Subject: 200 W servo motor for our axis modules

Hello,

We build axis modules for a large packaging-machine maker and need an AC servo motor with a built-in encoder: 200 W, 0.64 N m continuous, 1.92 N m peak, rated at 3,000 rpm and able to reach 5,000. Our drive supplies 220 V three-phase, up to 1.5 A continuous and 5 A peak, and reads a 20-bit absolute angle within one turn over RS-485 at 5 V. The axis starts and stops all day, so rotor inertia must stay below 0.18 kg cm².

The motor must fit our present plates: flange 60 mm square, four 5.5 mm holes on a 70 mm circle, pilot 50 h7 and 3 mm high, shaft 14 h6 reaching 30 mm from the mounting face, key 5 × 5 × 20. Within 34 mm diameter there is room up to 8 mm in front of that face. Behind it we have 115 mm. Only on the cable side may anything pass the 60 mm square, up to 48 mm from the shaft's axis, loose leads and labels apart. The motor rides on the axis, so 1.2 kg at most.

A belt pulls the shaft with 200 N, 20 mm from the mounting face, with 70 N along it. Bearings should last 20,000 h at 3,000 rpm. The plate is aluminium, 250 × 250 × 6 mm, in air from -20 to 40 °C. Insulation is to be class F. Machines are hosed down: the body needs IP65, while the plugs sit in a closed duct.

We need two leads of at least 240 mm, with latching plugs of 4.2 mm pitch (2 × 2 power, 3 × 3 encoder), each holding against a 50 N pull or push, and an M4 earth point outside.

We take 20,000 a year. Our customer asks for about 3 % off every year, so we aim at 80 euros delivered in the first year, and at costs that can still fall.

Regards,
Purchasing, axis modules

# The design

## What the belt and the drive ask

The front bearing sits 8 mm behind the mounting face and the rear one 60 mm further back. The belt acts 28 mm ahead of the front bearing, so the rear carries 200 × 28/60 = 93 N and the front 293 N. Seal, bearings and iron take an estimated 0.06 N m, so the magnets must produce 0.70 N m continuously and 1.98 N m at peak.

Length, inertia and price pull against each other. They settle the main choices:

| Choice | Taken | Alternative | Why it loses |
|---|---|---|---|
| Rotor | 28 mm across, 28 mm stack | 32 × 21 mm, same torque | Inertia about 0.19 kg cm² |
| | | 24 × 38 mm, same torque | Body grows to 114 of 115 mm; on a 17 mm seat the core is 0.2 mm thick |
| Stator | Twelve separate teeth | One slotted ring | A 2 mm lane for the winding needle leaves 9.4 mm² for 12.6 mm² of wire |
| Body | Casting with flange | Extruded tube, separate flange | One more centring joint, seal and set of screws in every motor |
| Encoder | Complete unit with own bearings | Disc and reading head on the motor's shaft | Clean assembly needed, and the motor's end play reaches the optics |
| Rear cover | Moulded | Die-cast | Adds mass, painting and machining |

## Torque from a light rotor

Ten poles run in twelve slots. Each tooth has 100 turns of 0.355 mm wire, with four coils in series a phase. With an estimated 0.89 T at the gap, torque per ampere is 1.5 × 5 × 400 × 0.933 × (0.637 × 0.89 × 8.9 × 28 × 10⁻⁶) × √2 = 0.56 N m/A. Rated torque then takes 0.70/0.56 = 1.25 A. The peak takes 3.5 A, or about 4.5 A with saturation.

At 5,000 rpm the motor generates 0.56 × 524/√3 = 169 V between lines with hot magnets and about 186 V cold, below the 220 V supply. At rated current the hot winding's resistance adds up to 17 V; the inductance's share is still to be worked out.

Inertia adds up as 0.045 for the core and the shaft in it, 0.054 for the magnets, 0.013 for sleeve and balance rings, and 0.045 for the other turning parts: 0.157 kg cm².

The magnets lie in two rows, 3° apart. Twelve slots and ten poles cog every 6°, so the rows oppose each other. A 0.2 mm stainless sleeve holds them, leaving a 0.4 mm air gap.

## Getting the heat into the plate

Copper loss is 3 × 1.25² × 7.9 Ω = 37 W hot; iron and friction add 0.06 × 314 = 19 W at 3,000 rpm. The stator therefore needs full contact with the housing. It measures 52.08 mm and the bore 52. At 180 °C the bore grows by 52 × 160 × 21.8 × 10⁻⁶ = 0.18 mm, which lets the housing drop over it on retaining compound. At 90 °C the nominal fit still grips by about 0.04 mm, the widest H7 bore by 0.01 mm, less the stack's tolerance, which must still be set.

The flange belongs to the same casting, so heat crosses no further joint before the plate. Reliefs in the four corners leave room for the M5 mounting screws and, at their roots, 2.7 mm of wall over the stator.

## Holding the shaft from the front

A 6202 at the front locates the shaft between a collar and a circlip. A 6000 at the rear slides against a 40 N wave washer, which takes up the difference in thermal growth. Both have C3 clearance, because the press fits and the warm rotor widen their inner rings.

The hub bore is 31 mm, so the 28 mm rotor enters from the front with both bearings fitted. A retainer then clamps the front outer ring and carries the shaft seal. Four M2.5 screws at 0.2 N m give about 4 × 400 = 1,600 N, against 70 + 40 = 110 N of thrust.

The shaft's sharpest notch under this load is the circlip groove, 14.3 mm across: 200 N × 22.5 mm / 287 mm³ = 16 MPa, or about 50 MPa with a notch factor of 3, against about 250 MPa for C45 in rotating bending.

## Encoder, boxes and leads

The encoder rides on an 8 mm stub. A leaf-spring coupling stops its body turning but gives way along and across the shaft. The rear bearing's hub reaches into the cap, which saves length: encoder and cap end 99 and 104 mm behind the mounting face.

The power lead has a crimped ferrule. The box wall takes a pull and a forked keeper takes a push or twist. The three phases pass a bushed window to a ring-shaped circuit board that joins all 24 coil ends. This replaces hand-joined wires and serves the price. The earth core ends on a lug inside the box. A gland clamps and seals the encoder lead, whose cores run half round the encoder so that the cap can be lifted off.

## Pieces and how they are made

| Piece | Material | Process and what it asks |
|---|---|---|
| Housing, end shield | A380 | Die-cast and painted, then turned and drilled, the housing also milled; draft, 0.5 mm stock on machined faces |
| Bearing retainer | 6061-T6 | Turned from tube |
| Shaft | C45 | Turned, milled, hardened under the seal lip, ground between centres |
| Stator and rotor sheets | M400-50A | Stamped; the die stacks the teeth by pegs |
| Tooth insulators | PPS-GF40 | Moulded |
| Connection ring | FR4 | Four-layer board |
| Cap, outlet boxes, keeper | PBT-GF30 V0 | Moulded; slides for the side openings in cap and power box |
| Balance rings | 5052-H32 | Blanked, reamed |
| Magnet sleeve | 304 | Sawn from tube |
| Gasket, grommet | NBR | Die-cut; moulded |
| Labels | PET | Die-cut |
| Lead bush, backshell | PA6 (bush V0) | Moulded |

Bearings, seals, magnets, wire, slot tape, terminal pins, encoder, gland, plugs and screws are bought.

## From wound tooth to closed cap

1. Insulate and wind each tooth, close the ring, weld its seams, solder the board on, test and varnish.
2. Shrink the housing over the stator.
3. Fit bush, earth lug, gasket and power box; solder the phases from the open rear.
4. Insert the balanced rotor from the front, then screw on the retainer.
5. Fit washer, O-rings and end shield, then the encoder. Tighten its set screw last and store its angle to the magnets.
6. Plug in the encoder lead and close the cap.

For service, the cap comes off with four screws and exposes the encoder. The stator can't be taken out.

## Check against the brief

| Target | Verdict |
|---|---|
| 0.64 N m at 1.5 A, 1.92 N m at 5 A | 1.25 A calculated, about 4.5 A estimated; to be tested |
| 3,000 rpm rated, 5,000 maximum | Voltage suffices by calculation, inductance left out; to be tested |
| 20 bits absolute, RS-485, 5 V | Met by the bought unit |
| Inertia below 0.18 kg cm² | Met, 0.157 |
| Flange, pilot, shaft, key | Met; the shaft is 14 h6 over its outer 23 mm |
| Room in front: 34 mm across, 8 mm | Met: the seal's boss is 30 mm across and ends at 5 mm; the shaft starts to widen to 15 mm at 7 mm |
| 115 mm behind, 48 mm to the cable side | Met: 104 and 43.5 mm; on the other sides only the labels pass the flange, by 0.07 mm |
| 1.2 kg | Met, 1.02 kg |
| 200 N across, 70 N along | Met: about 50 of 250 MPa at the shaft's notch, clamp 1,600 N against 110 N |
| 20,000 h | Front bearing's fatigue life (7,800/384)³ × 10⁶ / 180,000 = 46,600 h; grease and seal lip to be tested |
| Class F on the plate, 40 °C air | Winding estimated at 115 °C against 155 °C; to be tested. Plain FR4 and PA6 reach 130 °C at most, so board and bush need materials rated for 155 °C, and so do the phase cores, whose rating isn't set yet |
| -20 °C | Open: housing stress to be worked out, then tested, see below |
| IP65 body | O-rings squeezed by about a fifth; to be tested |
| Leads of 240 mm, plugs | Met: about 310 and 270 mm |
| 50 N on each lead | To be tested |
| M4 earth point | Met, screw supplied |
| 80 euros | Not costed, nor is the 3 % yearly fall; both need quotes at 20,000 a year. Served by casting, moulding, machine-wound teeth and the board |

Weak spots:

- The winding has no temperature sensor, so the drive's overload model must protect it. Please tell us whether yours has one; if not, a sensor must be added.
- The plugs are open and depend on the duct.
- At -20 °C the shrink fit grows to 0.10 mm. If the stator didn't give, the housing would see 0.10/52 × 71,000 = 137 MPa, close to A380's yield of about 160 MPa, and more beside the window for the phases. This stays open: unless a calculation with the stator's give stays below yield, the wall there must grow, or the interference shrink together with the bore's tolerance, as the widest bore has only 0.01 mm of grip to spare at 90 °C.
- The power box's M2 holes end about 0.8 mm from the stator bore, so their screws get only 0.1 N m. If a trial shows that their 2 × 250 N don't close the gasket to 0.8 mm, it must be softer or narrower.

design.py (build123d, millimetres) builds the pieces and their assembly, and ends with product, the parts list, where each made piece names the folder of its shop programs. Its other words: bodies: what moves as one, the first standing still; joins: how the copies of a body hold; joints: a tree, each at 0 in the pose drawn; cables: drawn only; order: each copy with the way it comes from, and how far; show: about six seconds of the product at work; stands: false if it is held, hung or bolted down; mounted: what a wall, door or bench holds; part_of: the larger machine; yearly: how many are made in a year; spec: the ratings, loads, sizes and flows of such a product; drives: what moves each axis; tolerances: datums, sizes and fits that matter, by piece. Part 1 of 2:

FILE: design.py
"""AC servo motor, 200 W, 60 mm flange, with a 20-bit absolute encoder and two flying leads.

Motor frame: Z runs rearward along the shaft from the mounting face, X points to the outlet boxes, Y is up.
"""

import functools
import math

from build123d import *


# ---- Flange and housing: the 60 mm servo flange, with a pilot of 50 h7 and four holes for M5 on a circle of 70
FLANGE = 60
FLANGE_T = 7.5
FLANGE_R = 4
FLANGE_EDGE = 0.5  # rounds the flange's back
BOLT_CIRCLE = 70
BOLT_HOLE = 5.5
PILOT_D = 50
PILOT_H = 3
SIDE_W = 39  # each flat side, between the reliefs for the mounting screws
SIDE_R = 2
RELIEF_R = 4
HOUSING_L = 65
HOUSING_DRAFT = 0.6
STOCK = 0.5  # on cast faces that are machined
CAST_R = MOULD_R = 0.6  # in the inside corners of castings and mouldings
LEAD_IN = 0.4
FRONT_WALL = 5
RIB_TOP = 9.5
HUB_D = 41
HUB_END = 15
HUB_FLAT_D, HUB_FALL = 34, 1.4  # the hub's face falls away from the end turns
END_ROOM_D, END_ROOM_Z = 50.4, 14.5  # round the front insulators
HUB_BORE = 31  # lets the rotor through
CORE_D = 51.8  # the cast room at its mouth
CORE_DRAFT = 1.25
REGISTER_D = 52.5  # for the end shield
REGISTER_LEAD = 0.7
TIE_A, TIE_B = 26.2, 16  # shield screws lie at (A, B), cap screws at (B, A)
TIE_HOLE = 3.4
TIE_NOTCH = 6.4
TIE_THREAD = 9.5
EARTH_Z = 5.5
EARTH_SPOT = 10
EARTH_X = 29.8  # the spot only takes off paint and skin, so that a ring lug lies flat
EARTH_THREAD = 7.2

# ---- Bearings (bore, outside, width, over the inner ring) and their seats
FRONT_BEARING = (15, 35, 11, 21.4)  # 6202
REAR_BEARING = (10, 26, 8, 15.1)  # 6000
RACE_DEPTH = 0.5
FRONT_BEARING_Z = 2.5
FRONT_SHOULDER = FRONT_BEARING_Z + FRONT_BEARING[2]
REAR_BEARING_Z = 64
WAVE_H = 1.4  # working height of the wave washer
CIRCLIP_GROOVE, CIRCLIP_SLOT = 14.3, 1.1  # DIN 471 15 x 1

# ---- Bearing retainer and shaft seal
RETAINER_D = 44.8
RECESS_D = 45
RECESS_Z = -0.3
RETAINER_T = 2.3  # stays 0.4 clear of the recess's floor, so that the screws clamp even the narrowest bearing
BOSS_D = 30
BOSS_H = 2
SEAL = (15, 25, 5)
SEAL_LIP_D = 20
RETAINER_RELIEF = 30  # clears the inner ring and the circlip
RETAINER_CIRCLE = 41
RETAINER_HOLE = 2.9
RETAINER_SINK = 5.6
PILOT_SINK = 6.1  # where the heads reach into the pilot, clear of them
RETAINER_THREAD = 6.5
FRONT_RING = (35, 1)  # O-ring
FRONT_RING_D, FRONT_RING_W = 36.5, 1.3

# ---- End shield
SHIELD_T = 5
SHIELD_INSET = 0.7
SHIELD_DRAFT = 2
SHIELD_EAR = 1.8  # under the screw heads
SPIGOT_L = 5
MOUTH_D, MOUTH_ANGLE = 50.8, 35  # the spigot's bore opens out, clear of the connection ring's solder joints
CAP_SPIGOT_D = 52.2
SHIELD_L = 10.5  # to the encoder's seat
SHIELD_WEB = 3
SHIELD_ROOM_D = 47
SHIELD_HUB_D = 33
SHIELD_HOLE = 18
BODY_RING = (50, 1.5)  # O-rings
GROOVE_D, GROOVE_W = 50.2, 2
FRONT_GROOVE_Z, REAR_GROOVE_Z = -1.5, 7.5
CREEP_RING, CREEP_GROOVE_D = (26, 1.5), 28.5  # O-ring that keeps the rear outer ring from turning in its seat

# ---- Encoder cap and its outlet box
CAP_Z = HOUSING_L + SHIELD_T
CAP_L = 34
CAP_INSET = 0.55
CAP_DRAFT = 0.75
CAP_BORE = 52.6
CAP_END = 2.4
CAP_NOTCH = 3.2
BADGE = (14, 40, 0.5)
ENCODER_BOX = (28.5, 21, 8.3)  # long, wide, high
ENCODER_BOX_Z = 89.25
ENCODER_BOX_WALL = 2.2
TONGUE_T, TONGUE_H = 1, 1.4  # welded into the cap
WELD_SHEAR, WELD_L, FLASH_ROOM = 0.2, 1, 0.25  # its shear joint: the interference a side as moulded, its length, and the room for the melt under it
GLAND_Z = 95.3
GLAND_RECESS_D, GLAND_RECESS = 13.2, 0.5
GLAND_D, GLAND_PITCH, GLAND_THREAD, GLAND_AF = 10, 1, 4.5, 12

# ---- Power outlet box
SEAT_X = 29.2
POWER_BOX = (27, 23, 14.3)
POWER_BOX_Z = 44
POWER_BOX_WALL = 1.8
BOX_DRAFT = 1
BOX_SCREW_Y = 9
BOX_SCREW_SEAT = 11.5
BOX_THREAD = 3.1
BOX_BOSS_D = 6.6
BOX_STOP_D = 4
GASKET_T, GASKET_GAP, GASKET_WEB = 1, 0.8, 3.1
GROMMET_D = 9.4
OUTLET_H = 6.6
FERRULE_AF, FERRULE_L, FERRULE_FLANGE_D, FERRULE_T = 7.3, 3.5, 11, 0.5  # as crimped
KEEPER_T, KEEPER_PLAY = 2.5, 0.1
KEEPER_RIB_T, KEEPER_RIB_Y = 1.2, 6.3
WINDOW = (13, 6)
WINDOW_Z = 51.3
BUSH_WALL, BUSH_L, BUSH_EAR = 0.8, 3.1, 1
LUG_Z = 41.5
LUG_T, LOCK_WASHER_T = 0.8, 0.4

# ---- Stator: 12 segments, each coil 100 turns of 0.355 mm; 5.8 ohm a phase, and 0.56 N m/A with the magnets at 100 C
SLOTS = 12
HALF_SLOT = 180 / SLOTS
STATOR_D = 52
STATOR_SHRINK = 0.08  # the housing goes over it at 180 C
STATOR_BORE = 28.8
STACK_Z = 22
STACK_L = 28
STACK_END = STACK_Z + STACK_L
SHEET = 0.5
SHEETS = round(STACK_L / SHEET)
TOOTH_W = 3.8
YOKE_X = 22.6
TIP_X, TIP_W = 15.4, 6
BACK_GROOVE_R, BACK_GROOVE = 2.5, 0.6  # clocks the stator in its fixture
DOVE_R, DOVE_AT = 0.45, 24.4  # the rib and groove that line the segments up
SEAM_R = 0.5  # the wound segments are laser-welded in this groove, 0.3 deep with 3 J/mm, which warms the slot's floor by about 55 K
LOCK_D, LOCK_H, LOCK_XS = 1.2, 0.25, (17.5, 20.5)  # half-sheared pegs, 0.02 tight in the next sheet's pits, by which the die stacks the sheets
PEG_X, PEG_HOLE, PEG_L = 23.7, 1.5, 1.5  # the die's pilot hole, which also takes the insulator's peg

# ---- Insulation and connections, for 220 V from an inverter: 1.5 through air and 2.5 along surfaces to earthed metal
LINER_T, LINER_PLAY = 0.2, 0.02
LINER_OVER = 2.5  # beyond each end of the stack
LINER_LAP = 3
SADDLE_H, SADDLE_R = 2.9, 0.5
SADDLE_GROOVE = (5.4, 1.4, 1.6)  # long, wide, deep; over the pegs of the last sheet
INNER_CHEEK, OUTER_CHEEK = (0.95, 7.4), (1, 11.8)  # thick, wide
PIN_BLOCK, POST = (2.2, 7), (2.2, 2.4)
CHEEK_H, POST_H = 4.8, 7
PIN_D, PIN_L, PIN_DEPTH, PIN_Y = 0.64, 7, 3, 2.3
WIRE_D = 0.4  # over the enamel
RING_D, RING_BORE, BOARD_T = 50.2, 30, 1
RING_Z = STACK_END + POST_H
RING_NOTCH_W, RING_NOTCH_X = 4.6, 22.8  # lets the phases through to the rear face
PHASE_PAD_R = 17
PHASE_PAD_ANGLES = (0, 15.5, -15.5)  # U, V, W
PIN_HOLE, PHASE_HOLE = 1, 1.3

# ---- Rotor: 10 poles in two rows, half a cogging period apart
POLES = 10
SKEW = 3
ROTOR_D = 28
SLEEVE_T = 0.2
CORE_OD = 21.4
CORE_BORE = 17
POLE_RIB = (0.8, 0.5)
CORE_KEY = (3, 1)
MAGNET_T, MAGNET_EDGE = 3, 2
MAGNET_ANGLE = 31
BOND = 0.02
BALANCE_T = 2
BALANCE_D = 27.5

# ---- Shaft: 14 h6 with a keyway to DIN 6885
SHAFT_D = 14
SHAFT_OUT = 30
SHAFT_STEP = -6
COLLAR_D = 19
CORE_END = 53
NECK_D = 13
TAIL_Z = 73
STUB_D, SHAFT_END = 8, 90  # g6, for the encoder's hollow shaft
STUB_FLAT, STUB_FLAT_L = 3.5, 6
KEY = (5, 5, 20)
KEYWAY_W, KEYWAY_DEPTH = 4.98, 3  # 5 P9
KEY_ANGLE = 115
TIP_THREAD = 10
TIP_CENTRE, STUB_CENTRE = 5.2, 2.4

# ---- Encoder: a tested unit with its own bearings, which rides on the shaft; its leaf-spring coupling keeps it from turning. From its seat
ENCODER_Z = HOUSING_L + SHIELD_L
ENCODER_D, ENCODER_FRONT, ENCODER_REAR = 35, 6.5, 23.5
ENCODER_HUB_D, ENCODER_HUB_FRONT, ENCODER_HUB_REAR = 15, 1, 6
HOLLOW_SHAFT_D, HOLLOW_SHAFT_END = 10, 16
SET_SCREW_Z = 3.5
LEAF_T, LEAF_W = 0.3, 7
LEAF_RING_Z, LEAF_RING_BORE, LEAF_ROOT = 5.7, 20, 12  # the coupling's flat ring passes over the set screw's way
LEAF_ARM_TOP, LEAF_ARM_GAP, LEAF_PAD = 13, 0.5, 2.5  # its two arms stand clear of the body, and end on pads
ENCODER_SCREW_R, ENCODER_SCREW_ANGLES = 20, (30, 210)
ENCODER_HOLE = 2.9
ENCODER_THREAD = 6
SOCKET_X = 11.5  # its floor; it looks away from the gland
BOARD_PLUG = (5.7, 7.5, 2.8)  # JST GH
SIGNAL_PITCH, SIGNALS = 1.25, 5

# ---- Leads, plugs and labels
POWER_CABLE_D, ENCODER_CABLE_D = 7, 4.8
PHASE_WIRE_D, SIGNAL_WIRE_D = 1.3, 0.8
PLUG_PITCH = 4.2
PLUG_BODY_L, SILO_L, SILO = 14.7, 9, 3.5
PLUG_RIM, POWER_PLUG_RIM, PLUG_RIM_T = 0.8, 0.2, 1.4
SHRINK_L, SHRINK_SHOULDER = 67.5, 4
SHELL_W, SHELL_L, SHELL_H = 19, 18, 9
SHELL_CLAMP_L, SHELL_CLAMP_H, SHELL_SLOPE_L = 7.5, 4.7, 5.5
SHELL_WALL = 1.3
SHELL_SCREW = (4.2, 6.3)
SHELL_SEAT = 3
SHELL_NOTCH = (0.6, 13.6)  # in the edge over the plug
SHELL_DIMPLE, SHELL_DIMPLE_AT = (1.2, 0.2), (6.3, 2.4)  # beside the cable
NUT_AF = 4  # ISO 4032 M2
PLUG_IN_SHELL = 14.6  # the plug's rear face, from the backshell's
LABEL = (50, 30.5)
EARTH_LABEL = (8, 8)
LABEL_T, LABEL_R = 0.15, 1.8

TAP_DRILL = {2: 1.6, 2.5: 2.05, 3: 2.5, 4: 3.3}
PITCH = {2: 0.4, 2.5: 0.45, 3: 0.5, 4: 0.7}
BASE = (Align.CENTER, Align.CENTER, Align.MIN)
TOP = (Align.CENTER, Align.CENTER, Align.MAX)


def tan(degrees):
    return math.tan(math.radians(degrees))


def polar(radius, degrees):
    return radius * math.cos(math.radians(degrees)), radius * math.sin(math.radians(degrees))


def corners(x, y):
    return [(x, y), (-x, y), (-x, -y), (x, -y)]


BOLTS = [polar(BOLT_CIRCLE / 2, 45 + 90 * k) for k in range(4)]
RETAINER_SCREWS = [polar(RETAINER_CIRCLE / 2, 45 + 90 * k) for k in range(4)]
SHIELD_SCREWS = corners(TIE_A, TIE_B)
CAP_SCREWS = corners(TIE_B, TIE_A)
ENCODER_SCREWS = [polar(ENCODER_SCREW_R, a) for a in ENCODER_SCREW_ANGLES]
BOX_SCREWS = [(0, BOX_SCREW_Y), (0, -BOX_SCREW_Y)]
TOOTH_ANGLES = [(2 * k + 1) * HALF_SLOT for k in range(SLOTS)]  # a slot faces the housing's window
PINS = [(PEG_X, -PIN_Y), (PEG_X, PIN_Y)]  # a coil's start and finish
PIN_R, PIN_ANGLE = math.hypot(PEG_X, PIN_Y), math.degrees(math.atan2(PIN_Y, PEG_X))
COIL_ENDS = [polar(PIN_R, a + s * PIN_ANGLE) for a in TOOTH_ANGLES for s in (-1, 1)]
PHASE_PADS = [polar(PHASE_PAD_R, a) for a in PHASE_PAD_ANGLES]


def half_section(*points):
    """A section (radius, z) to revolve about Z; a third number rounds that corner."""
    with BuildSketch(Plane.XZ) as section:
        with BuildLine():
            Polyline(*[p[:2] for p in points], close=True)
        make_face()
        for r, z, radius in (p for p in points if len(p) > 2):
            fillet(section.vertices().sort_by_distance((r, z, 0))[0], radius)
    return section.sketch


def body_outline(inset, z):
    """The body's section: a square with a relief in each corner."""
    with BuildSketch(Plane.XY.offset(z)) as outline:
        Rectangle(FLANGE - 2 * inset, SIDE_W - 2 * inset)
        Rectangle(SIDE_W - 2 * inset, FLANGE - 2 * inset)
        from_axis = lambda v: round(math.hypot(v.X, v.Y), 3)
        fillet(outline.vertices().group_by(from_axis)[0], RELIEF_R)
        fillet(outline.vertices().group_by(from_axis)[-1], SIDE_R)
    return outline.sketch


def head_notches(screws, z):
    """Room for four screw heads, each open to its corner."""
    with BuildSketch(Plane.XY.offset(z)) as notches:
        reach = 2 * TIE_NOTCH
        with Locations([(x + math.copysign(reach - TIE_NOTCH, x) / 2, y + math.copysign(reach - TIE_NOTCH, y) / 2) for x, y in screws]):
            RectangleRounded(reach, reach, TIE_NOTCH / 2)
    return notches.sketch


def drill_depth(d, thread):
    """The M2 holes lie in the thin wall over the stator, and have the shortest run-out."""
    return thread + (1.5 if d == 2 else 2.5) * PITCH[d]


def tapped_hole(d, thread):
    """A blind tapped hole from z = 0 down, with its run-out and the drill's point."""
    r, deep = TAP_DRILL[d] / 2, drill_depth(d, thread)
    with BuildPart() as hole:
        revolve(half_section((0, 0), (d / 2, 0), (d / 2, -thread), (r, -thread), (r, -deep), (0, -deep - r * tan(20))), Axis.Z)
    return hole.part


def side_plane(x, z):
    """A plane on the side of the outlets, with its x along the motor."""
    return Plane(origin=(x, 0, z), x_dir=(0, 0, 1), z_dir=(1, 0, 0))


def housing_side(z):
    return FLANGE / 2 - (z + STOCK) * tan(HOUSING_DRAFT)


def core_radius(z):
    return CORE_D / 2 - (HOUSING_L + STOCK - z) * tan(CORE_DRAFT)


# ======================================================================== housing


def body_with_blend(rear):
    """The body, and in its four reliefs the blend into the flange's back."""
    with BuildPart() as blend:
        extrude(body_outline(0, -STOCK), amount=FLANGE_T + 2, taper=HOUSING_DRAFT)
        Box(2 * FLANGE, 2 * FLANGE, FLANGE_T, align=BASE)
        fillet(blend.edges(Select.NEW).group_by(Axis.Z)[-1], CAST_R)
        with BuildSketch(Plane.XY.offset(FLANGE_T - 1)):
            RectangleRounded(*[2 * (housing_side(FLANGE_T) - FLANGE_EDGE)] * 2, FLANGE_R)
        extrude(amount=2, taper=2, mode=Mode.INTERSECT)
    with BuildPart() as body:
        extrude(body_outline(0, -STOCK), amount=rear + STOCK, taper=HOUSING_DRAFT)
        add(blend.part)
    return body.part


@functools.cache
def housing_casting():
    front, rear, seat = -PILOT_H - STOCK, HOUSING_L + STOCK, FRONT_BEARING[1] / 2
    with BuildPart() as casting:
        with BuildSketch(Plane.XY.offset(-STOCK)):
            RectangleRounded(FLANGE, FLANGE, FLANGE_R)
        extrude(amount=FLANGE_T + STOCK, taper=HOUSING_DRAFT)
        fillet(casting.edges().group_by(Axis.Z)[-1], FLANGE_EDGE)
        add(body_with_blend(rear))
        revolve(half_section((0, front), (PILOT_D / 2 + 0.4, front), (PILOT_D / 2 + 0.6, -STOCK, CAST_R), (PILOT_D / 2 + 1.5, -STOCK), (PILOT_D / 2 + 1.5, 0), (0, 0)), Axis.Z)
        # front core: the retainer's recess and the bearing seat, with stock
        revolve(half_section((0, front), (RECESS_D / 2 - 0.4, front), (RECESS_D / 2 - 0.7, RECESS_Z - STOCK, CAST_R), (seat - 0.3, RECESS_Z - STOCK),
                             (seat - 0.95, FRONT_SHOULDER - STOCK, CAST_R), (0, FRONT_SHOULDER - STOCK)), Axis.Z, mode=Mode.SUBTRACT)
        # rear core: the stator's room, round the bearing hub
        revolve(half_section((0, FRONT_SHOULDER - STOCK), (HUB_BORE / 2 - 0.6, FRONT_SHOULDER - STOCK), (HUB_BORE / 2 - 0.3, HUB_END), (HUB_FLAT_D / 2, HUB_END), (HUB_D / 2, HUB_END - HUB_FALL, 0.8),
                             (HUB_D / 2 + 0.6, FRONT_WALL, 1), (core_radius(FRONT_WALL), FRONT_WALL, 1), (CORE_D / 2, rear), (0, rear)), Axis.Z, mode=Mode.SUBTRACT)
        # ribs that take the retainer's screws and the earth screw
        with BuildSketch(Plane.XY.offset(FRONT_WALL - 0.5)):
            with PolarLocations(22.6, 4, 45):
                Rectangle(7, 6.5)
            with Locations((22.6, 0)):
                Rectangle(7, 8)
        extrude(amount=RIB_TOP - FRONT_WALL + 0.5, taper=4)
        fillet(casting.edges(Select.NEW), CAST_R)
    return casting.part


def make_housing():
    seat, c = FRONT_BEARING[1] / 2, LEAD_IN
    with BuildPart() as housing:
        add(housing_casting())
        # mounting face, pilot and rear face
        revolve(half_section((0, -PILOT_H), (PILOT_D / 2 - c, -PILOT_H), (PILOT_D / 2, c - PILOT_H), (PILOT_D / 2, 0), (FLANGE, 0), (FLANGE, HOUSING_L), (0, HOUSING_L)), Axis.Z, mode=Mode.INTERSECT)
        # retainer recess, O-ring seat, bearing seat, room for the insulators, stator seat and register
        revolve(half_section((0, -PILOT_H), (RECESS_D / 2, -PILOT_H), (RECESS_D / 2, RECESS_Z), (FRONT_RING_D / 2 + 0.2, RECESS_Z), (FRONT_RING_D / 2, RECESS_Z + 0.2), (FRONT_RING_D / 2, RECESS_Z + FRONT_RING_W),
                             (seat + c, RECESS_Z + FRONT_RING_W), (seat, RECESS_Z + FRONT_RING_W + c), (seat, FRONT_SHOULDER), (HUB_BORE / 2, FRONT_SHOULDER), (HUB_BORE / 2, HUB_END + 1),
                             (HUB_D / 2 + 1, HUB_END + 1), (HUB_D / 2 + 1, END_ROOM_Z), (END_ROOM_D / 2, END_ROOM_Z), (END_ROOM_D / 2, STACK_Z), (STATOR_D / 2, STACK_Z), (STATOR_D / 2, STACK_END + 1),
                             (REGISTER_D / 2, STACK_END + 2), (REGISTER_D / 2, HOUSING_L - REGISTER_LEAD), (REGISTER_D / 2 + c, HOUSING_L), (0, HOUSING_L)), Axis.Z, mode=Mode.SUBTRACT)
        with Locations(BOLTS):
            Cylinder(BOLT_HOLE / 2, FLANGE_T, align=BASE, mode=Mode.SUBTRACT)
        with Locations([Location((x, y, RECESS_Z), (180, 0, 0)) for x, y in RETAINER_SCREWS]):
            add(tapped_hole(2.5, RETAINER_THREAD), mode=Mode.SUBTRACT)
        with Locations([(x, y, -PILOT_H) for x, y in RETAINER_SCREWS]):
            Cone(PILOT_SINK / 2, 0, PILOT_SINK / 2, align=BASE, mode=Mode.SUBTRACT)
        with Locations([(x, y, HOUSING_L) for x, y in SHIELD_SCREWS]):
            add(tapped_hole(3, TIE_THREAD), mode=Mode.SUBTRACT)
        # bare seat of the power box, with its screws, the earth lug's screw and the window for the phases
        with BuildSketch(side_plane(SEAT_X, POWER_BOX_Z)):
            RectangleRounded(POWER_BOX[0] + 0.8, POWER_BOX[1] + 0.8, 1.6)
        extrude(amount=1, mode=Mode.SUBTRACT)
        with BuildSketch(side_plane(SEAT_X, POWER_BOX_Z)):
            with Locations((LUG_Z - POWER_BOX_Z, 0)):
                Circle(3 / 2)
            with Locations((WINDOW_Z - POWER_BOX_Z, 0)):
                SlotOverall(*WINDOW, rotation=90)
        extrude(amount=-6, mode=Mode.SUBTRACT)
        with Locations(side_plane(SEAT_X, POWER_BOX_Z)):
            with Locations(BOX_SCREWS):  # blind, as they lie outside the gasket
                add(tapped_hole(2, BOX_THREAD), mode=Mode.SUBTRACT)
        # outer earth point
        with Locations(side_plane(EARTH_X, EARTH_Z)):
            Cylinder(EARTH_SPOT / 2, 2, align=BASE, mode=Mode.SUBTRACT)
            add(tapped_hole(4, EARTH_THREAD), mode=Mode.SUBTRACT)
    return housing.part


RETAINER_SPIGOT = FRONT_BEARING_Z + PILOT_H  # from the retainer's face to the outer ring that it clamps
RETAINER_SPIGOT_D = FRONT_BEARING[1] - 0.05


def make_retainer():
    """Clamps the front bearing's outer ring and carries the shaft seal. z = 0 is its face, flush with the pilot."""
    floor, c = SEAL[2] - BOSS_H, LEAD_IN
    with BuildPart() as retainer:
        revolve(half_section((SEAL[1] / 2 + 0.3, -BOSS_H), (BOSS_D / 2 - c, -BOSS_H), (BOSS_D / 2, c - BOSS_H), (BOSS_D / 2, 0, 1), (RETAINER_D / 2 - 0.2, 0), (RETAINER_D / 2, 0.2), (RETAINER_D / 2, RETAINER_T),
                             (RETAINER_SPIGOT_D / 2, RETAINER_T), (RETAINER_SPIGOT_D / 2, RETAINER_SPIGOT - c), (RETAINER_SPIGOT_D / 2 - c, RETAINER_SPIGOT), (RETAINER_RELIEF / 2, RETAINER_SPIGOT),
                             (RETAINER_RELIEF / 2, floor + 1), (SEAL_LIP_D / 2, floor + 1), (SEAL_LIP_D / 2, floor), (SEAL[1] / 2, floor), (SEAL[1] / 2, 0.6 - BOSS_H)), Axis.Z)
        with Locations([Location((x, y, 0), (180, 0, 0)) for x, y in RETAINER_SCREWS]):
            CounterSinkHole(RETAINER_HOLE / 2, RETAINER_SINK / 2, depth=RETAINER_T, counter_sink_angle=90)
    return retainer.part


# ======================================================================== end shield, cap and boxes

SHIELD_HUB_Z = REAR_BEARING_Z - HOUSING_L
SHIELD_SEAT_Z = SHIELD_HUB_Z + REAR_BEARING[2] + WAVE_H
SPIGOT_D = REGISTER_D - 0.02
REAR_SEAT_D = REAR_BEARING[1] + 0.014  # the middle of G6: the outer ring slides
CREEP_GROOVE_Z = SHIELD_HUB_Z + REAR_BEARING[2] / 2
MOUTH_END = (SHIELD_ROOM_D / 2 - 0.5, (MOUTH_D / 2 - SHIELD_ROOM_D / 2 + 0.5) / tan(MOUTH_ANGLE) - SPIGOT_L)


@functools.cache
def shield_casting():
    front, rear, web, seat = -SPIGOT_L - STOCK, SHIELD_L + STOCK, SHIELD_L - SHIELD_WEB, REAR_BEARING[1] / 2
    with BuildPart() as casting:
        extrude(body_outline(SHIELD_INSET, -STOCK), amount=SHIELD_T + 2 * STOCK, taper=SHIELD_DRAFT)
        extrude(head_notches(SHIELD_SCREWS, SHIELD_EAR), amount=SHIELD_T, taper=-SHIELD_DRAFT, mode=Mode.SUBTRACT)
        revolve(half_section((0, front), (SPIGOT_D / 2 + 0.3, front), (SPIGOT_D / 2 + 0.5, -STOCK, CAST_R), (SPIGOT_D / 2 + 1.2, -STOCK), (SPIGOT_D / 2 + 1.2, 1),
                             (CAP_SPIGOT_D / 2 + 1.2, 1), (CAP_SPIGOT_D / 2 + 1.2, SHIELD_T + STOCK), (CAP_SPIGOT_D / 2 + 0.55, SHIELD_T + STOCK, CAST_R), (CAP_SPIGOT_D / 2 + 0.3, rear), (0, rear)), Axis.Z)
        # the room round the bearing hub, and the bearing seat with stock
        revolve(half_section((0, front), (SHIELD_ROOM_D / 2, front), (SHIELD_ROOM_D / 2 - 0.65, web, 1), (SHIELD_HUB_D / 2 + 0.5, web, 1), (SHIELD_HUB_D / 2, SHIELD_HUB_Z - STOCK), (seat - 0.3, SHIELD_HUB_Z - STOCK),
                             (seat - 0.8, SHIELD_SEAT_Z - STOCK, CAST_R), (SHIELD_HOLE / 2 - 0.3, SHIELD_SEAT_Z - STOCK), (SHIELD_HOLE / 2 - 0.6, rear), (0, rear)), Axis.Z, mode=Mode.SUBTRACT)
        # ribs that take the encoder's screws
        with BuildSketch(Plane.XY.offset(web + 0.5)):
            with Locations([Location(polar(ENCODER_SCREW_R, a), a) for a in ENCODER_SCREW_ANGLES]):
                Rectangle(9.5, 6.2)
        extrude(amount=-6, taper=4)
        fillet(casting.edges(Select.NEW), CAST_R)
    return casting.part


def make_end_shield():
    """z = 0 is the face on the housing."""
    c, front, rear = LEAD_IN, SPIGOT_D / 2, CAP_SPIGOT_D / 2
    groove = lambda r, z, floor=GROOVE_D: [(r, z - GROOVE_W / 2), (floor / 2, z - GROOVE_W / 2), (floor / 2, z + GROOVE_W / 2), (r, z + GROOVE_W / 2)]
    with BuildPart() as shield:
        add(shield_casting())
        revolve(half_section((SHIELD_HOLE / 2, SHIELD_SEAT_Z), (REAR_SEAT_D / 2, SHIELD_SEAT_Z), *groove(REAR_SEAT_D / 2, CREEP_GROOVE_Z, CREEP_GROOVE_D)[::-1], (REAR_SEAT_D / 2, SHIELD_HUB_Z + c),
                             (REAR_SEAT_D / 2 + c, SHIELD_HUB_Z), (SHIELD_HUB_D / 2 + 2, SHIELD_HUB_Z), MOUTH_END, (MOUTH_D / 2, -SPIGOT_L), (front - c, -SPIGOT_L), (front, c - SPIGOT_L),
                             *groove(front, FRONT_GROOVE_Z), (front, 0), (FLANGE, 0), (FLANGE, SHIELD_T), (rear, SHIELD_T), *groove(rear, REAR_GROOVE_Z), (rear, SHIELD_L - c), (rear - c, SHIELD_L),
                             (SHIELD_HOLE / 2, SHIELD_L)), Axis.Z, mode=Mode.INTERSECT)
        with Locations(SHIELD_SCREWS):
            Cylinder(TIE_HOLE / 2, SHIELD_T, align=BASE, mode=Mode.SUBTRACT)
        with Locations(CAP_SCREWS):
            Cylinder(3 / 2, SHIELD_T, align=BASE, mode=Mode.SUBTRACT)
        with Locations([(x, y, SHIELD_L) for x, y in ENCODER_SCREWS]):
            add(tapped_hole(2.5, ENCODER_THREAD), mode=Mode.SUBTRACT)
    return shield.part


# where the encoder box sits on the cap's drafted side, in the cap's frame
BOX_ON_CAP = Pos(FLANGE / 2 - CAP_INSET, 0, 0) * Rot(0, -CAP_DRAFT, 0) * side_plane(0, ENCODER_BOX_Z - CAP_Z).location
GLAND_X = GLAND_Z - ENCODER_BOX_Z
TONGUE = [size - 2 * (ENCODER_BOX_WALL - TONGUE_T) for size in ENCODER_BOX[:2]]
CAP_CABLE_HOLE = 11


def cap_opening(melt):
    """What a slide forms in the cap's side: the recess for the box's tongue, and the way for the lead."""
    with BuildPart() as opening:
        with BuildSketch(Plane(BOX_ON_CAP).offset(-TONGUE_H - FLASH_ROOM)):
            RectangleRounded(*[size - 2 * melt for size in TONGUE], 1 - melt)
        extrude(amount=TONGUE_H + 1)
        with BuildSketch(side_plane(FLANGE / 2 - 1, GLAND_Z - CAP_Z)):
            Circle(CAP_CABLE_HOLE / 2 + 0.1)
        extrude(amount=-4.5, taper=2)
    return opening.part


def cap_room():
    deep = CAP_L - CAP_END
    return half_section((0, 0), (CAP_BORE / 2 + LEAD_IN, 0), (CAP_BORE / 2, 1), (CAP_BORE / 2 - (deep - 1) * tan(CAP_DRAFT), deep, 0.8), (0, deep))


CAP_CORINGS = corners(TIE_A - 0.5, TIE_B - 0.8)
CAP_HOLE_STEP = 15  # where the core pins of the screw holes meet


def make_cap(melt=0):
    """z = 0 is the face on the end shield. melt: what the recess's wall has more as moulded, and loses in the weld."""
    seat, r = CAP_L - CAP_NOTCH, TIE_HOLE / 2 - 0.05
    with BuildPart() as cap:
        extrude(body_outline(CAP_INSET, 0), amount=CAP_L, taper=CAP_DRAFT)
        fillet(cap.edges().group_by(Axis.Z)[-1], 0.5)
        extrude(head_notches(CAP_SCREWS, seat), amount=CAP_NOTCH, taper=-1, mode=Mode.SUBTRACT)
        revolve(cap_room(), Axis.Z, mode=Mode.SUBTRACT)
        with Locations(CAP_SCREWS):
            Cone(r + 0.14, r, CAP_HOLE_STEP, align=BASE, mode=Mode.SUBTRACT)
        with Locations([(x, y, seat) for x, y in CAP_SCREWS]):
            Cone(r, r + 0.14, seat - CAP_HOLE_STEP, align=TOP, mode=Mode.SUBTRACT)
        # the other four corners are cored out
        with Locations(CAP_CORINGS):
            Cone(2.1, 1.8, CAP_L - CAP_END - 1, align=BASE, mode=Mode.SUBTRACT)
        with BuildSketch(Plane.XY.offset(CAP_L)) as badge:
            Rectangle(*BADGE[:2])
            fillet([v for v in badge.vertices() if v.X * v.Y < 0], 4)
            fillet([v for v in badge.vertices() if v.X * v.Y > BADGE[0] * BADGE[1] / 4 - 0.1], 0.5)
        extrude(amount=-BADGE[2], mode=Mode.SUBTRACT)
        add(cap_opening(melt), mode=Mode.SUBTRACT)
    return cap.part


GLAND_SEAT = ENCODER_BOX[2] - GLAND_RECESS


def encoder_box_moulding(melt=0):
    """melt: what the tongue's bead has more as moulded, and loses in the weld."""
    long, wide, high = ENCODER_BOX
    wall, lead = ENCODER_BOX_WALL, WELD_SHEAR / 2 + 0.03
    with BuildPart() as box:
        with BuildSketch():
            RectangleRounded(long, wide, 1.2)
        extrude(amount=high, taper=BOX_DRAFT)
        fillet(box.edges().group_by(Axis.Z)[-1], 0.5)
        for more, deep in ((melt, WELD_L), (-lead, TONGUE_H)):  # the bead, and the tip that leads it in
            with BuildSketch():
                RectangleRounded(*[size + 2 * more for size in TONGUE], 1 + more)
            extrude(amount=-deep)
        with BuildSketch(Plane.XY.offset(-TONGUE_H)):
            RectangleRounded(long - 2 * wall, wide - 2 * wall, 0.9)
        extrude(amount=high - wall + TONGUE_H, taper=BOX_DRAFT, mode=Mode.SUBTRACT)
        fillet(box.edges().filter_by_position(Axis.Z, high - wall - 0.01, high - wall + 0.01), MOULD_R)
        with Locations((GLAND_X, 0, GLAND_SEAT - GLAND_THREAD)):
            Cone(GLAND_D / 2 + 1.5, GLAND_D / 2 + 1.6, GLAND_THREAD - 1, align=BASE)  # boss for the gland's thread
            Cylinder((GLAND_D - GLAND_PITCH) / 2, GLAND_THREAD, align=BASE, mode=Mode.SUBTRACT)
        with Locations((GLAND_X, 0, GLAND_SEAT)):
            Cylinder(GLAND_RECESS_D / 2, GLAND_RECESS, align=BASE, mode=Mode.SUBTRACT)
    return box.part


def make_encoder_box():
    """z = 0 is the face on the cap."""
    with BuildPart() as box:
        add(encoder_box_moulding())
        with Locations((GLAND_X, 0, GLAND_SEAT)):
            Cylinder(GLAND_D / 2, GLAND_THREAD, align=TOP, mode=Mode.SUBTRACT)  # M10 x 1, as long as the gland's thread; tightening takes a sixth of its strength
    return box.part


# Along the power lead, inside the box: the wall, the grommet's flange, the ferrule's flange, the keeper, two ribs.
GROMMET_X = -POWER_BOX[0] / 2 - 0.1
GROMMET_NECK, GROMMET_FLANGE_T = POWER_BOX_WALL + 0.2, 1
FERRULE_X = GROMMET_X + GROMMET_NECK + GROMMET_FLANGE_T
KEEPER_X = FERRULE_X + FERRULE_T


def outlet_hole():
    with BuildPart() as hole:
        with BuildSketch(Plane.YZ.offset(-POWER_BOX[0] / 2 - 1)):
            with Locations((0, OUTLET_H)):
                Circle(GROMMET_D / 2)
        extrude(amount=POWER_BOX_WALL + 1.5)
    return hole.part


def power_box_room():
    long, wide, high = POWER_BOX
    with BuildPart() as room:
        with BuildSketch(Plane.XY.offset(GASKET_GAP)):
            RectangleRounded(long - 2 * POWER_BOX_WALL, wide - 2 * POWER_BOX_WALL, 0.8)
        extrude(amount=high - POWER_BOX_WALL - GASKET_GAP, taper=BOX_DRAFT)
        with Locations([(x, y, GASKET_GAP) for x, y in BOX_SCREWS]):
            Cone(BOX_BOSS_D / 2, BOX_BOSS_D / 2 + 0.2, high - POWER_BOX_WALL, align=BASE, mode=Mode.SUBTRACT)
        fillet(room.edges(Select.NEW).filter_by(lambda e: e.bounding_box().size.Z > 1), 0.8)
        fillet(room.edges().group_by(Axis.Z)[-1], 0.5)
        with BuildSketch(Plane.XY.offset(GASKET_GAP)):  # ribs behind the keeper
            with Locations([(KEEPER_X + KEEPER_T + KEEPER_PLAY, s * wide / 2) for s in (1, -1)]):
                Rectangle(KEEPER_RIB_T, wide - 2 * KEEPER_RIB_Y, align=(Align.MIN, Align.CENTER))
        extrude(amount=high - POWER_BOX_WALL, taper=-0.5, mode=Mode.SUBTRACT)
    return room.part


def make_power_box():
    """z = 0 is the seat on the housing; the lead leaves toward -x."""
    long, wide, high = POWER_BOX
    with BuildPart() as box:
        with BuildSketch(Plane.XY.offset(GASKET_GAP)):
            RectangleRounded(long, wide, 0.9)
        extrude(amount=high - GASKET_GAP, taper=BOX_DRAFT)
        fillet(box.edges().group_by(Axis.Z)[-1], 0.3)
        add(power_box_room(), mode=Mode.SUBTRACT)
        with Locations(BOX_SCREWS):
            Cylinder(BOX_STOP_D / 2, GASKET_GAP, align=BASE)  # stops that set the gasket's squeeze
            Cone(1.1, 1.21, BOX_SCREW_SEAT, align=BASE, mode=Mode.SUBTRACT)
        with BuildSketch(Plane.XY.offset(BOX_SCREW_SEAT)):
            with Locations([(x, y + math.copysign(2, y)) for x, y in BOX_SCREWS]):
                SlotCenterToCenter(4, 4.8, rotation=90)
        extrude(amount=high - BOX_SCREW_SEAT, mode=Mode.SUBTRACT)
        add(outlet_hole(), mode=Mode.SUBTRACT)
    return box.part


def make_gasket():
    long, wide = POWER_BOX[:2]
    with BuildPart() as gasket:
        with BuildSketch():
            RectangleRounded(long, wide, 0.9)
            RectangleRounded(long - 2 * GASKET_WEB, wide - 2 * GASKET_WEB, 0.8, mode=Mode.SUBTRACT)
            with Locations(BOX_SCREWS):
                Circle(BOX_STOP_D / 2 + 0.1 + GASKET_WEB)
            RectangleRounded(long, wide, 0.9, mode=Mode.INTERSECT)
            with Locations([(x, y + math.copysign(2, y)) for x, y in BOX_SCREWS]):
                SlotCenterToCenter(4, BOX_STOP_D + 0.2, rotation=90, mode=Mode.SUBTRACT)
        extrude(amount=GASKET_T)
    return gasket.part


def make_grommet():
    """At its free size: hole and lead squeeze its wall by a fifth. z = 0 is its outer face; the flange bears on the inside of the box."""
    neck, bore = GROMMET_D / 2 + 0.1, POWER_CABLE_D / 2 - 0.2
    with BuildPart() as grommet:
        revolve(half_section((bore, 0), (neck, 0, 0.3), (neck, GROMMET_NECK), (neck + 0.7, GROMMET_NECK), (neck + 0.7, GROMMET_NECK + GROMMET_FLANGE_T), (bore, GROMMET_NECK + GROMMET_FLANGE_T)), Axis.Z)
    return grommet.part


def make_keeper():
    """Forks the ferrule's hexagon behind its flange, so that the lead can be neither pushed in nor twisted. y = 0 is the box's seat."""
    low, high = GASKET_T, POWER_BOX[2] - POWER_BOX_WALL - 2 * KEEPER_PLAY
    side = lambda y: POWER_BOX[1] / 2 - POWER_BOX_WALL - KEEPER_PLAY - (y - GASKET_GAP) * tan(BOX_DRAFT)
    slot = FERRULE_AF + KEEPER_PLAY
    with BuildPart() as keeper:
        with BuildSketch() as fork:
            Polygon((-side(low), low), (side(low), low), (side(high), high), (-side(high), high), align=None)
            with Locations((0, OUTLET_H)):
                RegularPolygon(slot / 2, 6, major_radius=False, rotation=90, mode=Mode.SUBTRACT)
                Rectangle(slot, high, align=(Align.CENTER, Align.MIN), mode=Mode.SUBTRACT)
            chamfer(fork.vertices().group_by(Axis.Y)[-1], 0.8)
        extrude(amount=KEEPER_T)
        chamfer(keeper.edges().filter_by(Axis.X).group_by(Axis.Y)[-1].group_by(Axis.Z)[0], 0.6)
    return keeper.part


def make_lead_bush():
    """Lines the housing's window, where the phases pass; z = 0 is the seat, on which its two ears lie."""
    long, wide = (size - 0.1 for size in WINDOW)
    with BuildPart() as bush:
        with BuildSketch():
            SlotOverall(long, wide, rotation=90)
        extrude(amount=-BUSH_L, taper=0.5)
        with BuildSketch():
            SlotOverall(long + 2 * BUSH_EAR, wide + 0.1, rotation=90)
        extrude(amount=BUSH_WALL)
        with BuildSketch(Plane.XY.offset(-BUSH_L)):
            SlotOverall(long - 2 * BUSH_WALL, wide - 2 * BUSH_WALL, rotation=90)
        extrude(amount=BUSH_L + BUSH_WALL, taper=-0.5, mode=Mode.SUBTRACT)
        fillet(bush.faces().sort_by(Axis.Z)[-1].inner_wires()[0].edges(), 0.3)
    return bush.part


def make_label(size):
    with BuildPart() as label:
        with BuildSketch():
            RectangleRounded(*size, LABEL_R)
        extrude(amount=LABEL_T)
    return label.part


def make_rating_label():
    return make_label(LABEL)


def make_earth_label():
    return make_label(EARTH_LABEL)


# ======================================================================== stator


def stator_sheet_outline():
    with BuildSketch() as outline:
        side = [(TIP_X - 2, TIP_W / 2), (TIP_X, TIP_W / 2), (TIP_X, TOOTH_W / 2), (YOKE_X, TOOTH_W / 2), (YOKE_X, YOKE_X * tan(HALF_SLOT)), polar(STATOR_D / 2 + 2, HALF_SLOT)]
        Polygon(*[(x, -y) for x, y in side], *side[::-1], align=None)
        Circle((STATOR_D + STATOR_SHRINK) / 2, mode=Mode.INTERSECT)
        with Locations((STATOR_D / 2 + BACK_GROOVE_R - BACK_GROOVE, 0)):
            Circle(BACK_GROOVE_R, mode=Mode.SUBTRACT)
        Circle(STATOR_BORE / 2, mode=Mode.SUBTRACT)
        with Locations(polar(DOVE_AT, HALF_SLOT)):
            Circle(DOVE_R)
        with Locations(polar(DOVE_AT, -HALF_SLOT)):
            Circle(DOVE_R + 0.02, mode=Mode.SUBTRACT)
        with Locations([polar(STATOR_D / 2, s * HALF_SLOT) for s in (1, -1)]):
            Circle(SEAM_R, mode=Mode.SUBTRACT)
    return outline.sketch


def make_stator_lamination():
    """One sheet of one tooth; the motor's axis is the origin."""
    with BuildPart() as sheet:
        extrude(stator_sheet_outline(), amount=SHEET)
        with Locations((PEG_X, 0)):
            Cylinder(PEG_HOLE / 2, SHEET, align=BASE, mode=Mode.SUBTRACT)
        with Locations([(x, 0, SHEET) for x in LOCK_XS]):
            Cylinder(LOCK_D / 2 + 0.01, LOCK_H, align=BASE)
        with Locations([(x, 0, 0) for x in LOCK_XS]):
            Cylinder(LOCK_D / 2, LOCK_H, align=BASE, mode=Mode.SUBTRACT)
    return sheet.part


def slot_side(x, inset):
    """The point at x of a line that lies so far inside the slot's middle."""
    return x, x * tan(HALF_SLOT) - inset / math.cos(math.radians(HALF_SLOT))


def make_liner():
    """Wraps one side of a coil, against the iron and the next phase; z = 0 is the middle of the stack. Its flaps stand open during winding; drawn closed."""
    skin = LINER_PLAY + LINER_T / 2
    x0, x1, y, under = TIP_X + skin, YOKE_X - skin, TOOTH_W / 2 + skin, skin + LINER_T + LINER_PLAY
    with BuildPart() as liner:
        with BuildSketch():
            with BuildLine():  # the outer flap, then along yoke, tooth and tip, and the inner flap
                FilletPolyline(slot_side(x0, skin), slot_side(x1, skin), (x1, y), (x0, y), slot_side(x0, under), slot_side(x0 + LINER_LAP, under), radius=1.5 * LINER_T)
            trace(line_width=LINER_T)
        extrude(amount=STACK_L / 2 + LINER_OVER, both=True)
    return liner.part


def make_insulator():
    """A tooth's end cap: the turns cross its saddle, between two cheeks. z = 0 is the tooth's end."""
    with BuildPart() as cap:
        with BuildSketch(Plane.YZ.offset(TIP_X - 0.3)) as saddle:
            Rectangle(TOOTH_W, SADDLE_H, align=(Align.CENTER, Align.MIN))
            fillet(saddle.vertices().group_by(Axis.Y)[-1], SADDLE_R)
        extrude(amount=YOKE_X - TIP_X + 0.6)
        # two cheeks, the block for the terminal pins, and the post that carries the connection ring
        for x, size, high in ((TIP_X - INNER_CHEEK[0], INNER_CHEEK, CHEEK_H), (YOKE_X, OUTER_CHEEK, CHEEK_H), (YOKE_X, PIN_BLOCK, CHEEK_H), (YOKE_X, POST, POST_H)):
            with BuildSketch():
                with Locations((x, 0)):
                    Rectangle(*size, align=(Align.MIN, Align.CENTER))
            extrude(amount=high, taper=0.6)
        with Locations(((TIP_X + YOKE_X) / 2, 0)):
            Box(*SADDLE_GROOVE, align=BASE, mode=Mode.SUBTRACT)
        with Locations((PEG_X, 0)):
            Cone(PEG_HOLE / 2 - 0.2, PEG_HOLE / 2 - 0.05, PEG_L, align=TOP)
        with Locations([(x, y, CHEEK_H) for x, y in PINS]):
            Cylinder(PIN_D / 2 - 0.005, PIN_DEPTH, align=TOP, mode=Mode.SUBTRACT)
    return cap.part


def make_terminal_pin():
    with BuildPart() as pin:
        Cylinder(PIN_D / 2, PIN_L, align=BASE)
        chamfer(pin.edges().filter_by(GeomType.CIRCLE), 0.2)
    return pin.part


def make_coil():
    """The winding's envelope, with its two ends wrapped round their pins; z = 0 is the middle of the stack."""
    lined = LINER_T + 2 * LINER_PLAY
    core, x0, x1 = (TOOTH_W + 2 * lined, STACK_L + 2 * SADDLE_H), TIP_X + lined + 0.05, YOKE_X - lined - 0.05
    with BuildPart() as coil:
        for x, y in (slot_side(x0, 2 * lined), slot_side(x1, 2 * lined)):
            build = y - core[0] / 2
            with BuildSketch(Plane.YZ.offset(x)):
                RectangleRounded(core[0] + 2 * build, core[1] + 2 * build, SADDLE_R + build)
        loft(ruled=True)
        with BuildSketch(Plane.YZ.offset(x0)):
            RectangleRounded(*core, SADDLE_R)
        extrude(amount=x1 - x0, mode=Mode.SUBTRACT)
        with Locations([(x, y, STACK_L / 2 + CHEEK_H + 2 * WIRE_D) for x, y in PINS]):
            Cylinder(PIN_D / 2 + WIRE_D, 3 * WIRE_D)
            Cylinder(WIRE_D / 2, PEG_X - x1 + WIRE_D, rotation=(0, -90, 0), align=BASE)
            Cylinder(PIN_D / 2 + 0.02, 3 * WIRE_D, mode=Mode.SUBTRACT)
    return coil.part


def make_connection_ring():
    with BuildPart() as ring:
        with BuildSketch():
            Circle(RING_D / 2)
            Circle(RING_BORE / 2, mode=Mode.SUBTRACT)
            with Locations((RING_NOTCH_X, 0)):
                RectangleRounded(RING_D, RING_NOTCH_W, 1, align=(Align.MIN, Align.CENTER), mode=Mode.SUBTRACT)
            with Locations(COIL_ENDS):
                Circle(PIN_HOLE / 2, mode=Mode.SUBTRACT)
            with Locations(PHASE_PADS):
                Circle(PHASE_HOLE / 2, mode=Mode.SUBTRACT)
        extrude(amount=BOARD_T)
    return ring.part


# ======================================================================== rotor

RING_FRONT_Z = STACK_Z - BALANCE_T
JOURNAL_FRONT, JOURNAL_REAR = FRONT_BEARING[0] + 0.005, REAR_BEARING[0] + 0.004  # the middle of k5
CORE_SEAT = CORE_BORE - 2 * BOND  # sheets and balance rings are bonded on in one cure
STUB_FIT = STUB_D - 0.01
STUB_FLAT_Z = ENCODER_Z + SET_SCREW_Z
CORE_KEYWAY_Z, CORE_KEYWAY_FLOOR = STACK_Z - CORE_KEY[0] / 2, CORE_BORE / 2 - CORE_KEY[1] - 0.1


def shaft_profile():
    """The shaft's outline (radius, z) from the tip to the encoder's stub."""
    c, clip = LEAD_IN, FRONT_BEARING_Z - CIRCLIP_SLOT
    return [(SHAFT_D / 2 - 0.5, -SHAFT_OUT), (SHAFT_D / 2, 0.5 - SHAFT_OUT), (SHAFT_D / 2, SHAFT_STEP - 1), (JOURNAL_FRONT / 2, SHAFT_STEP + 0.5),
            (JOURNAL_FRONT / 2, clip), (CIRCLIP_GROOVE / 2, clip), (CIRCLIP_GROOVE / 2, FRONT_BEARING_Z), (JOURNAL_FRONT / 2, FRONT_BEARING_Z), (JOURNAL_FRONT / 2, FRONT_SHOULDER),
            (COLLAR_D / 2, FRONT_SHOULDER), (COLLAR_D / 2, RING_FRONT_Z), (CORE_SEAT / 2, RING_FRONT_Z), (CORE_SEAT / 2, CORE_END - 0.8), (CORE_SEAT / 2 - c, CORE_END),
            (NECK_D / 2, CORE_END), (NECK_D / 2, REAR_BEARING_Z), (JOURNAL_REAR / 2, REAR_BEARING_Z), (JOURNAL_REAR / 2, TAIL_Z - 0.8), (JOURNAL_REAR / 2 - c, TAIL_Z),
            (STUB_FIT / 2, TAIL_Z), (STUB_FIT / 2, SHAFT_END - c), (STUB_FIT / 2 - c, SHAFT_END)]

def make_shaft():
    """z = 0 is the mounting face; both keyways and the flat lie toward +x."""
    with BuildPart() as shaft:
        revolve(half_section((0, -SHAFT_OUT), *shaft_profile(), (0, SHAFT_END)), Axis.Z)
        with Locations(Location((0, 0, -SHAFT_OUT), (180, 0, 0))):
            add(tapped_hole(4, TIP_THREAD), mode=Mode.SUBTRACT)
        with Locations((0, 0, -SHAFT_OUT)):
            Cone(TIP_CENTRE / 2, 0, TIP_CENTRE / 2 / tan(30), align=BASE, mode=Mode.SUBTRACT)  # centres, for grinding
        with Locations((0, 0, SHAFT_END)):
            Cone(0, STUB_CENTRE / 2, STUB_CENTRE / 2 / tan(30), align=TOP, mode=Mode.SUBTRACT)
        with BuildSketch(side_plane(SHAFT_D / 2 - KEYWAY_DEPTH, -SHAFT_OUT)):
            SlotOverall(2 * KEY[2], KEYWAY_W)
        extrude(amount=KEYWAY_DEPTH, mode=Mode.SUBTRACT)
        with BuildSketch(side_plane(CORE_KEYWAY_FLOOR, CORE_END)):  # for the tabs of the rotor's sheets
            SlotOverall(2 * (CORE_END - CORE_KEYWAY_Z), CORE_KEY[0])
        extrude(amount=2, mode=Mode.SUBTRACT)
        with BuildSketch(side_plane(STUB_FLAT, STUB_FLAT_Z)):  # for the encoder's set screw
            Rectangle(STUB_FLAT_L, STUB_D)
        extrude(amount=1, mode=Mode.SUBTRACT)
    return shaft.part


def make_rotor_lamination():
    """The tab lies half the skew off the poles, so a stack that is turned over gives the second row."""
    with BuildPart() as sheet:
        with BuildSketch():
            Circle(CORE_OD / 2)
            with PolarLocations(CORE_OD / 2, POLES, 180 / POLES + SKEW / 2):
                Rectangle(2 * POLE_RIB[1], POLE_RIB[0])
            Circle(CORE_BORE / 2, mode=Mode.SUBTRACT)
            with Locations((CORE_BORE / 2, 0)):
                Rectangle(2 * CORE_KEY[1], CORE_KEY[0] - 0.04)
        extrude(amount=SHEET)
    return sheet.part


def make_magnet():
    inner, half = CORE_OD / 2 + BOND, MAGNET_ANGLE / 2
    with BuildPart() as magnet:
        with BuildSketch():
            with BuildLine():
                ThreePointArc(polar(inner, -half), (inner, 0), polar(inner, half))
                Line(polar(inner, half), polar(inner + MAGNET_EDGE, half))
                ThreePointArc(polar(inner + MAGNET_EDGE, half), (inner + MAGNET_T, 0), polar(inner + MAGNET_EDGE, -half))
                Line(polar(inner + MAGNET_EDGE, -half), polar(inner, -half))
            make_face()
        extrude(amount=STACK_L / 2)
    return magnet.part


def plain_ring(bore, outside, high):
    with BuildPart() as ring:
        with BuildSketch():
            Circle(outside / 2)
            Circle(bore / 2, mode=Mode.SUBTRACT)
        extrude(amount=high)
    return ring.part


SLEEVE_L = STACK_L + BALANCE_T  # it ends halfway over each balance ring


def make_balance_ring():
    return plain_ring(CORE_BORE, BALANCE_D, BALANCE_T)


def make_magnet_sleeve():
    return plain_ring(ROTOR_D - 2 * SLEEVE_T, ROTOR_D, SLEEVE_L)


# ======================================================================== encoder

SOCKET = Pos(0, 0, GLAND_Z - ENCODER_Z) * Rot(0, 0, 180) * Pos(SOCKET_X, 0, 0)
ALONG_X = (Align.MIN, Align.CENTER, Align.CENTER)


def make_encoder_body():
    """z = 0 is the end shield's face. The coupling's ring gives way along the shaft, its two feet in one direction across it, and its two arms in the other."""
    r, bore = ENCODER_D / 2, HOLLOW_SHAFT_D / 2 + 0.05
    leg, toe, arm = r - LEAF_T, ENCODER_SCREW_R + LEAF_W / 2, r + LEAF_ARM_GAP
    low, high, pad = LEAF_RING_Z, LEAF_RING_Z + LEAF_T, LEAF_ARM_TOP - LEAF_PAD
    with BuildPart() as body:
        revolve(half_section((bore, ENCODER_FRONT), (r, ENCODER_FRONT), (r, ENCODER_REAR, 1), (0, ENCODER_REAR), (0, HOLLOW_SHAFT_END + 0.05), (bore, HOLLOW_SHAFT_END + 0.05)), Axis.Z)
        with BuildSketch(Plane.XY.offset(low)):
            Circle(leg)
            Circle(LEAF_RING_BORE / 2, mode=Mode.SUBTRACT)
        extrude(amount=LEAF_T)
        for angle in ENCODER_SCREW_ANGLES:
            with BuildSketch(Plane.XZ.rotated((0, 0, angle))):  # foot
                Polygon((leg, 0), (toe, 0), (toe, LEAF_T), (r, LEAF_T), (r, high), (LEAF_ROOT, high), (LEAF_ROOT, low), (leg, low), align=None)
            extrude(amount=LEAF_W / 2, both=True)
            with BuildSketch(Plane.XZ.rotated((0, 0, angle + 90))):  # arm
                Polygon((LEAF_ROOT, low), (arm + LEAF_T, low), (arm + LEAF_T, LEAF_ARM_TOP), (LEAF_ROOT, LEAF_ARM_TOP), (LEAF_ROOT, pad), (arm, pad), (arm, high), (LEAF_ROOT, high), align=None)
            extrude(amount=LEAF_W / 2, both=True)
        with Locations(ENCODER_SCREWS):
            Cylinder(ENCODER_HOLE / 2, LEAF_T, align=BASE, mode=Mode.SUBTRACT)
        with Locations(SOCKET):
            Box(r, *BOARD_PLUG[1:], align=ALONG_X, mode=Mode.SUBTRACT)
    return body.part


def make_encoder_hub():
    """The hollow shaft, which carries the code disc inside the body; its set screw lies toward +x."""
    bore, c = STUB_D / 2, LEAD_IN
    with BuildPart() as hub:
        revolve(half_section((bore + c, ENCODER_HUB_FRONT), (ENCODER_HUB_D / 2, ENCODER_HUB_FRONT), (ENCODER_HUB_D / 2, ENCODER_HUB_REAR), (HOLLOW_SHAFT_D / 2, ENCODER_HUB_REAR),
                             (HOLLOW_SHAFT_D / 2, HOLLOW_SHAFT_END), (bore, HOLLOW_SHAFT_END), (bore, ENCODER_HUB_FRONT + c)), Axis.Z)
        with Locations(side_plane(0, SET_SCREW_Z)):
            Cylinder(3 / 2, ENCODER_HUB_D, align=BASE, mode=Mode.SUBTRACT)
    return hub.part


def make_board_plug():
    with BuildPart() as plug:
        Box(*BOARD_PLUG, align=ALONG_X)
        with BuildSketch(Plane.YZ.offset(BOARD_PLUG[0])):
            with GridLocations(SIGNAL_PITCH, 1, SIGNALS, 1):
                Rectangle(0.9, 1.4)
        extrude(amount=-2, mode=Mode.SUBTRACT)
    return plug.part


# ======================================================================== plugs


def plug_width(rows):
    return rows * PLUG_PITCH + 1.4


def ways(rows):
    return [((i - (rows - 1) / 2) * PLUG_PITCH, (j - (rows - 1) / 2) * PLUG_PITCH) for j in range(rows) for i in range(rows)]


CONTACT_D, CONTACT_X = 2.4, 5


def make_plug(rows, rim):
    """Square plug housing of 4.2 mm pitch along +x, wires at x = 0, latch toward -z."""
    wide, tip = plug_width(rows), PLUG_BODY_L + SILO_L
    with BuildPart() as plug:
        with BuildSketch(Plane.YZ):
            RectangleRounded(wide, wide, 0.3)
        extrude(amount=PLUG_BODY_L)
        with BuildSketch(Plane.YZ):
            RectangleRounded(wide + 2 * rim, wide + 2 * rim, 0.3)
        extrude(amount=PLUG_RIM_T)
        for k, way in enumerate(ways(rows)):
            with BuildSketch(Plane.YZ.offset(PLUG_BODY_L)) as silo:
                with Locations(way):
                    Rectangle(SILO, SILO)
                if k % 3 == 0:  # keyed, so that it mates one way only
                    chamfer(silo.vertices().group_by(Axis.Y)[0], 0.8)
            extrude(amount=SILO_L)
        with BuildSketch(Plane.YZ):
            with Locations(ways(rows)):
                Circle(CONTACT_D / 2)
        extrude(amount=tip, mode=Mode.SUBTRACT)
        with BuildSketch(Plane.XZ):
            latch = [(11.5, 0), (11.5, 1.6), (5.5, 2.4), (5.5, 3.6), (7.5, 3.6), (8, 3.1), (21, 2.7), (22.5, 1.9), (22.5, 1.4), (20.5, 0.3), (19.5, 0.3), (19.5, 1.6), (13.2, 1.6), (13.2, 0)]
            Polygon(*[(x, -wide / 2 - z) for x, z in latch], align=None)
        extrude(amount=1.8, both=True)
    return plug.part


def make_contact():
    with BuildPart() as contact:
        with BuildSketch(Plane.YZ.offset(CONTACT_X)):
            Circle(CONTACT_D / 2)
            Circle(CONTACT_D / 2 - 0.4, mode=Mode.SUBTRACT)
        extrude(amount=PLUG_BODY_L + SILO_L - CONTACT_X - 1.5)
        with BuildSketch(Plane.YZ.offset(CONTACT_X)):  # the crimp, with the wire's end in it
            Circle(CONTACT_D / 2)
        extrude(amount=3)
    return contact.part


def make_shrink_sleeve():
    """As shrunk: over the plug's rim at x = 0, the bare cores and the end of the jacket."""
    rim, jacket, neck, wall = plug_width(2) + 2 * POWER_PLUG_RIM, POWER_CABLE_D / 2, 3.5, 0.4
    with BuildPart() as sleeve:
        with BuildSketch(Plane.XY):
            Polygon((-SHRINK_L, 0), (-SHRINK_SHOULDER, 0), (-SHRINK_SHOULDER, neck), (-22, neck), (-27, jacket + 1), (-44, jacket + 1), (-45, jacket + 0.8), (-SHRINK_L, jacket + 0.8), align=None)
        revolve(axis=Axis.X)
        with BuildSketch(Plane.YZ.offset(-SHRINK_SHOULDER)):
            RectangleRounded(2 * neck, 2 * neck, neck - 0.05)
        with BuildSketch(Plane.YZ.offset(-wall)):
            RectangleRounded(rim + 2 * wall, rim + 2 * wall, 0.8)
        loft(ruled=True)
        with BuildSketch(Plane.YZ.offset(-wall)):
            RectangleRounded(rim + 2 * wall, rim + 2 * wall, 0.8)
        extrude(amount=wall + 4.5)
        with BuildSketch(Plane.XY):
            Polygon((-SHRINK_L, 0), (0.1 - SHRINK_SHOULDER, 0), (0.1 - SHRINK_SHOULDER, neck - wall), (-22, neck - wall), (-27, jacket), (-SHRINK_L, jacket), align=None)
        revolve(axis=Axis.X, mode=Mode.SUBTRACT)
        with BuildSketch(Plane.YZ.offset(-SHRINK_SHOULDER)):
            RectangleRounded(2 * (neck - wall) - 0.2, 2 * (neck - wall) - 0.2, neck - wall - 0.2)
        with BuildSketch(Plane.YZ):
            RectangleRounded(rim, rim, 0.3)
        loft(ruled=True, mode=Mode.SUBTRACT)
        with BuildSketch(Plane.YZ):
            RectangleRounded(rim, rim, 0.3)
        extrude(amount=4.5, mode=Mode.SUBTRACT)
    return sleeve.part


SHELL_SCREWS = [(SHELL_SCREW[0], s * SHELL_SCREW[1]) for s in (1, -1)]  # the first takes a screw's head, the second a nut
SHELL_JAW = 8.4
JAW_RIBS, JAW_BITE = (2.5, 5.9), 0.45
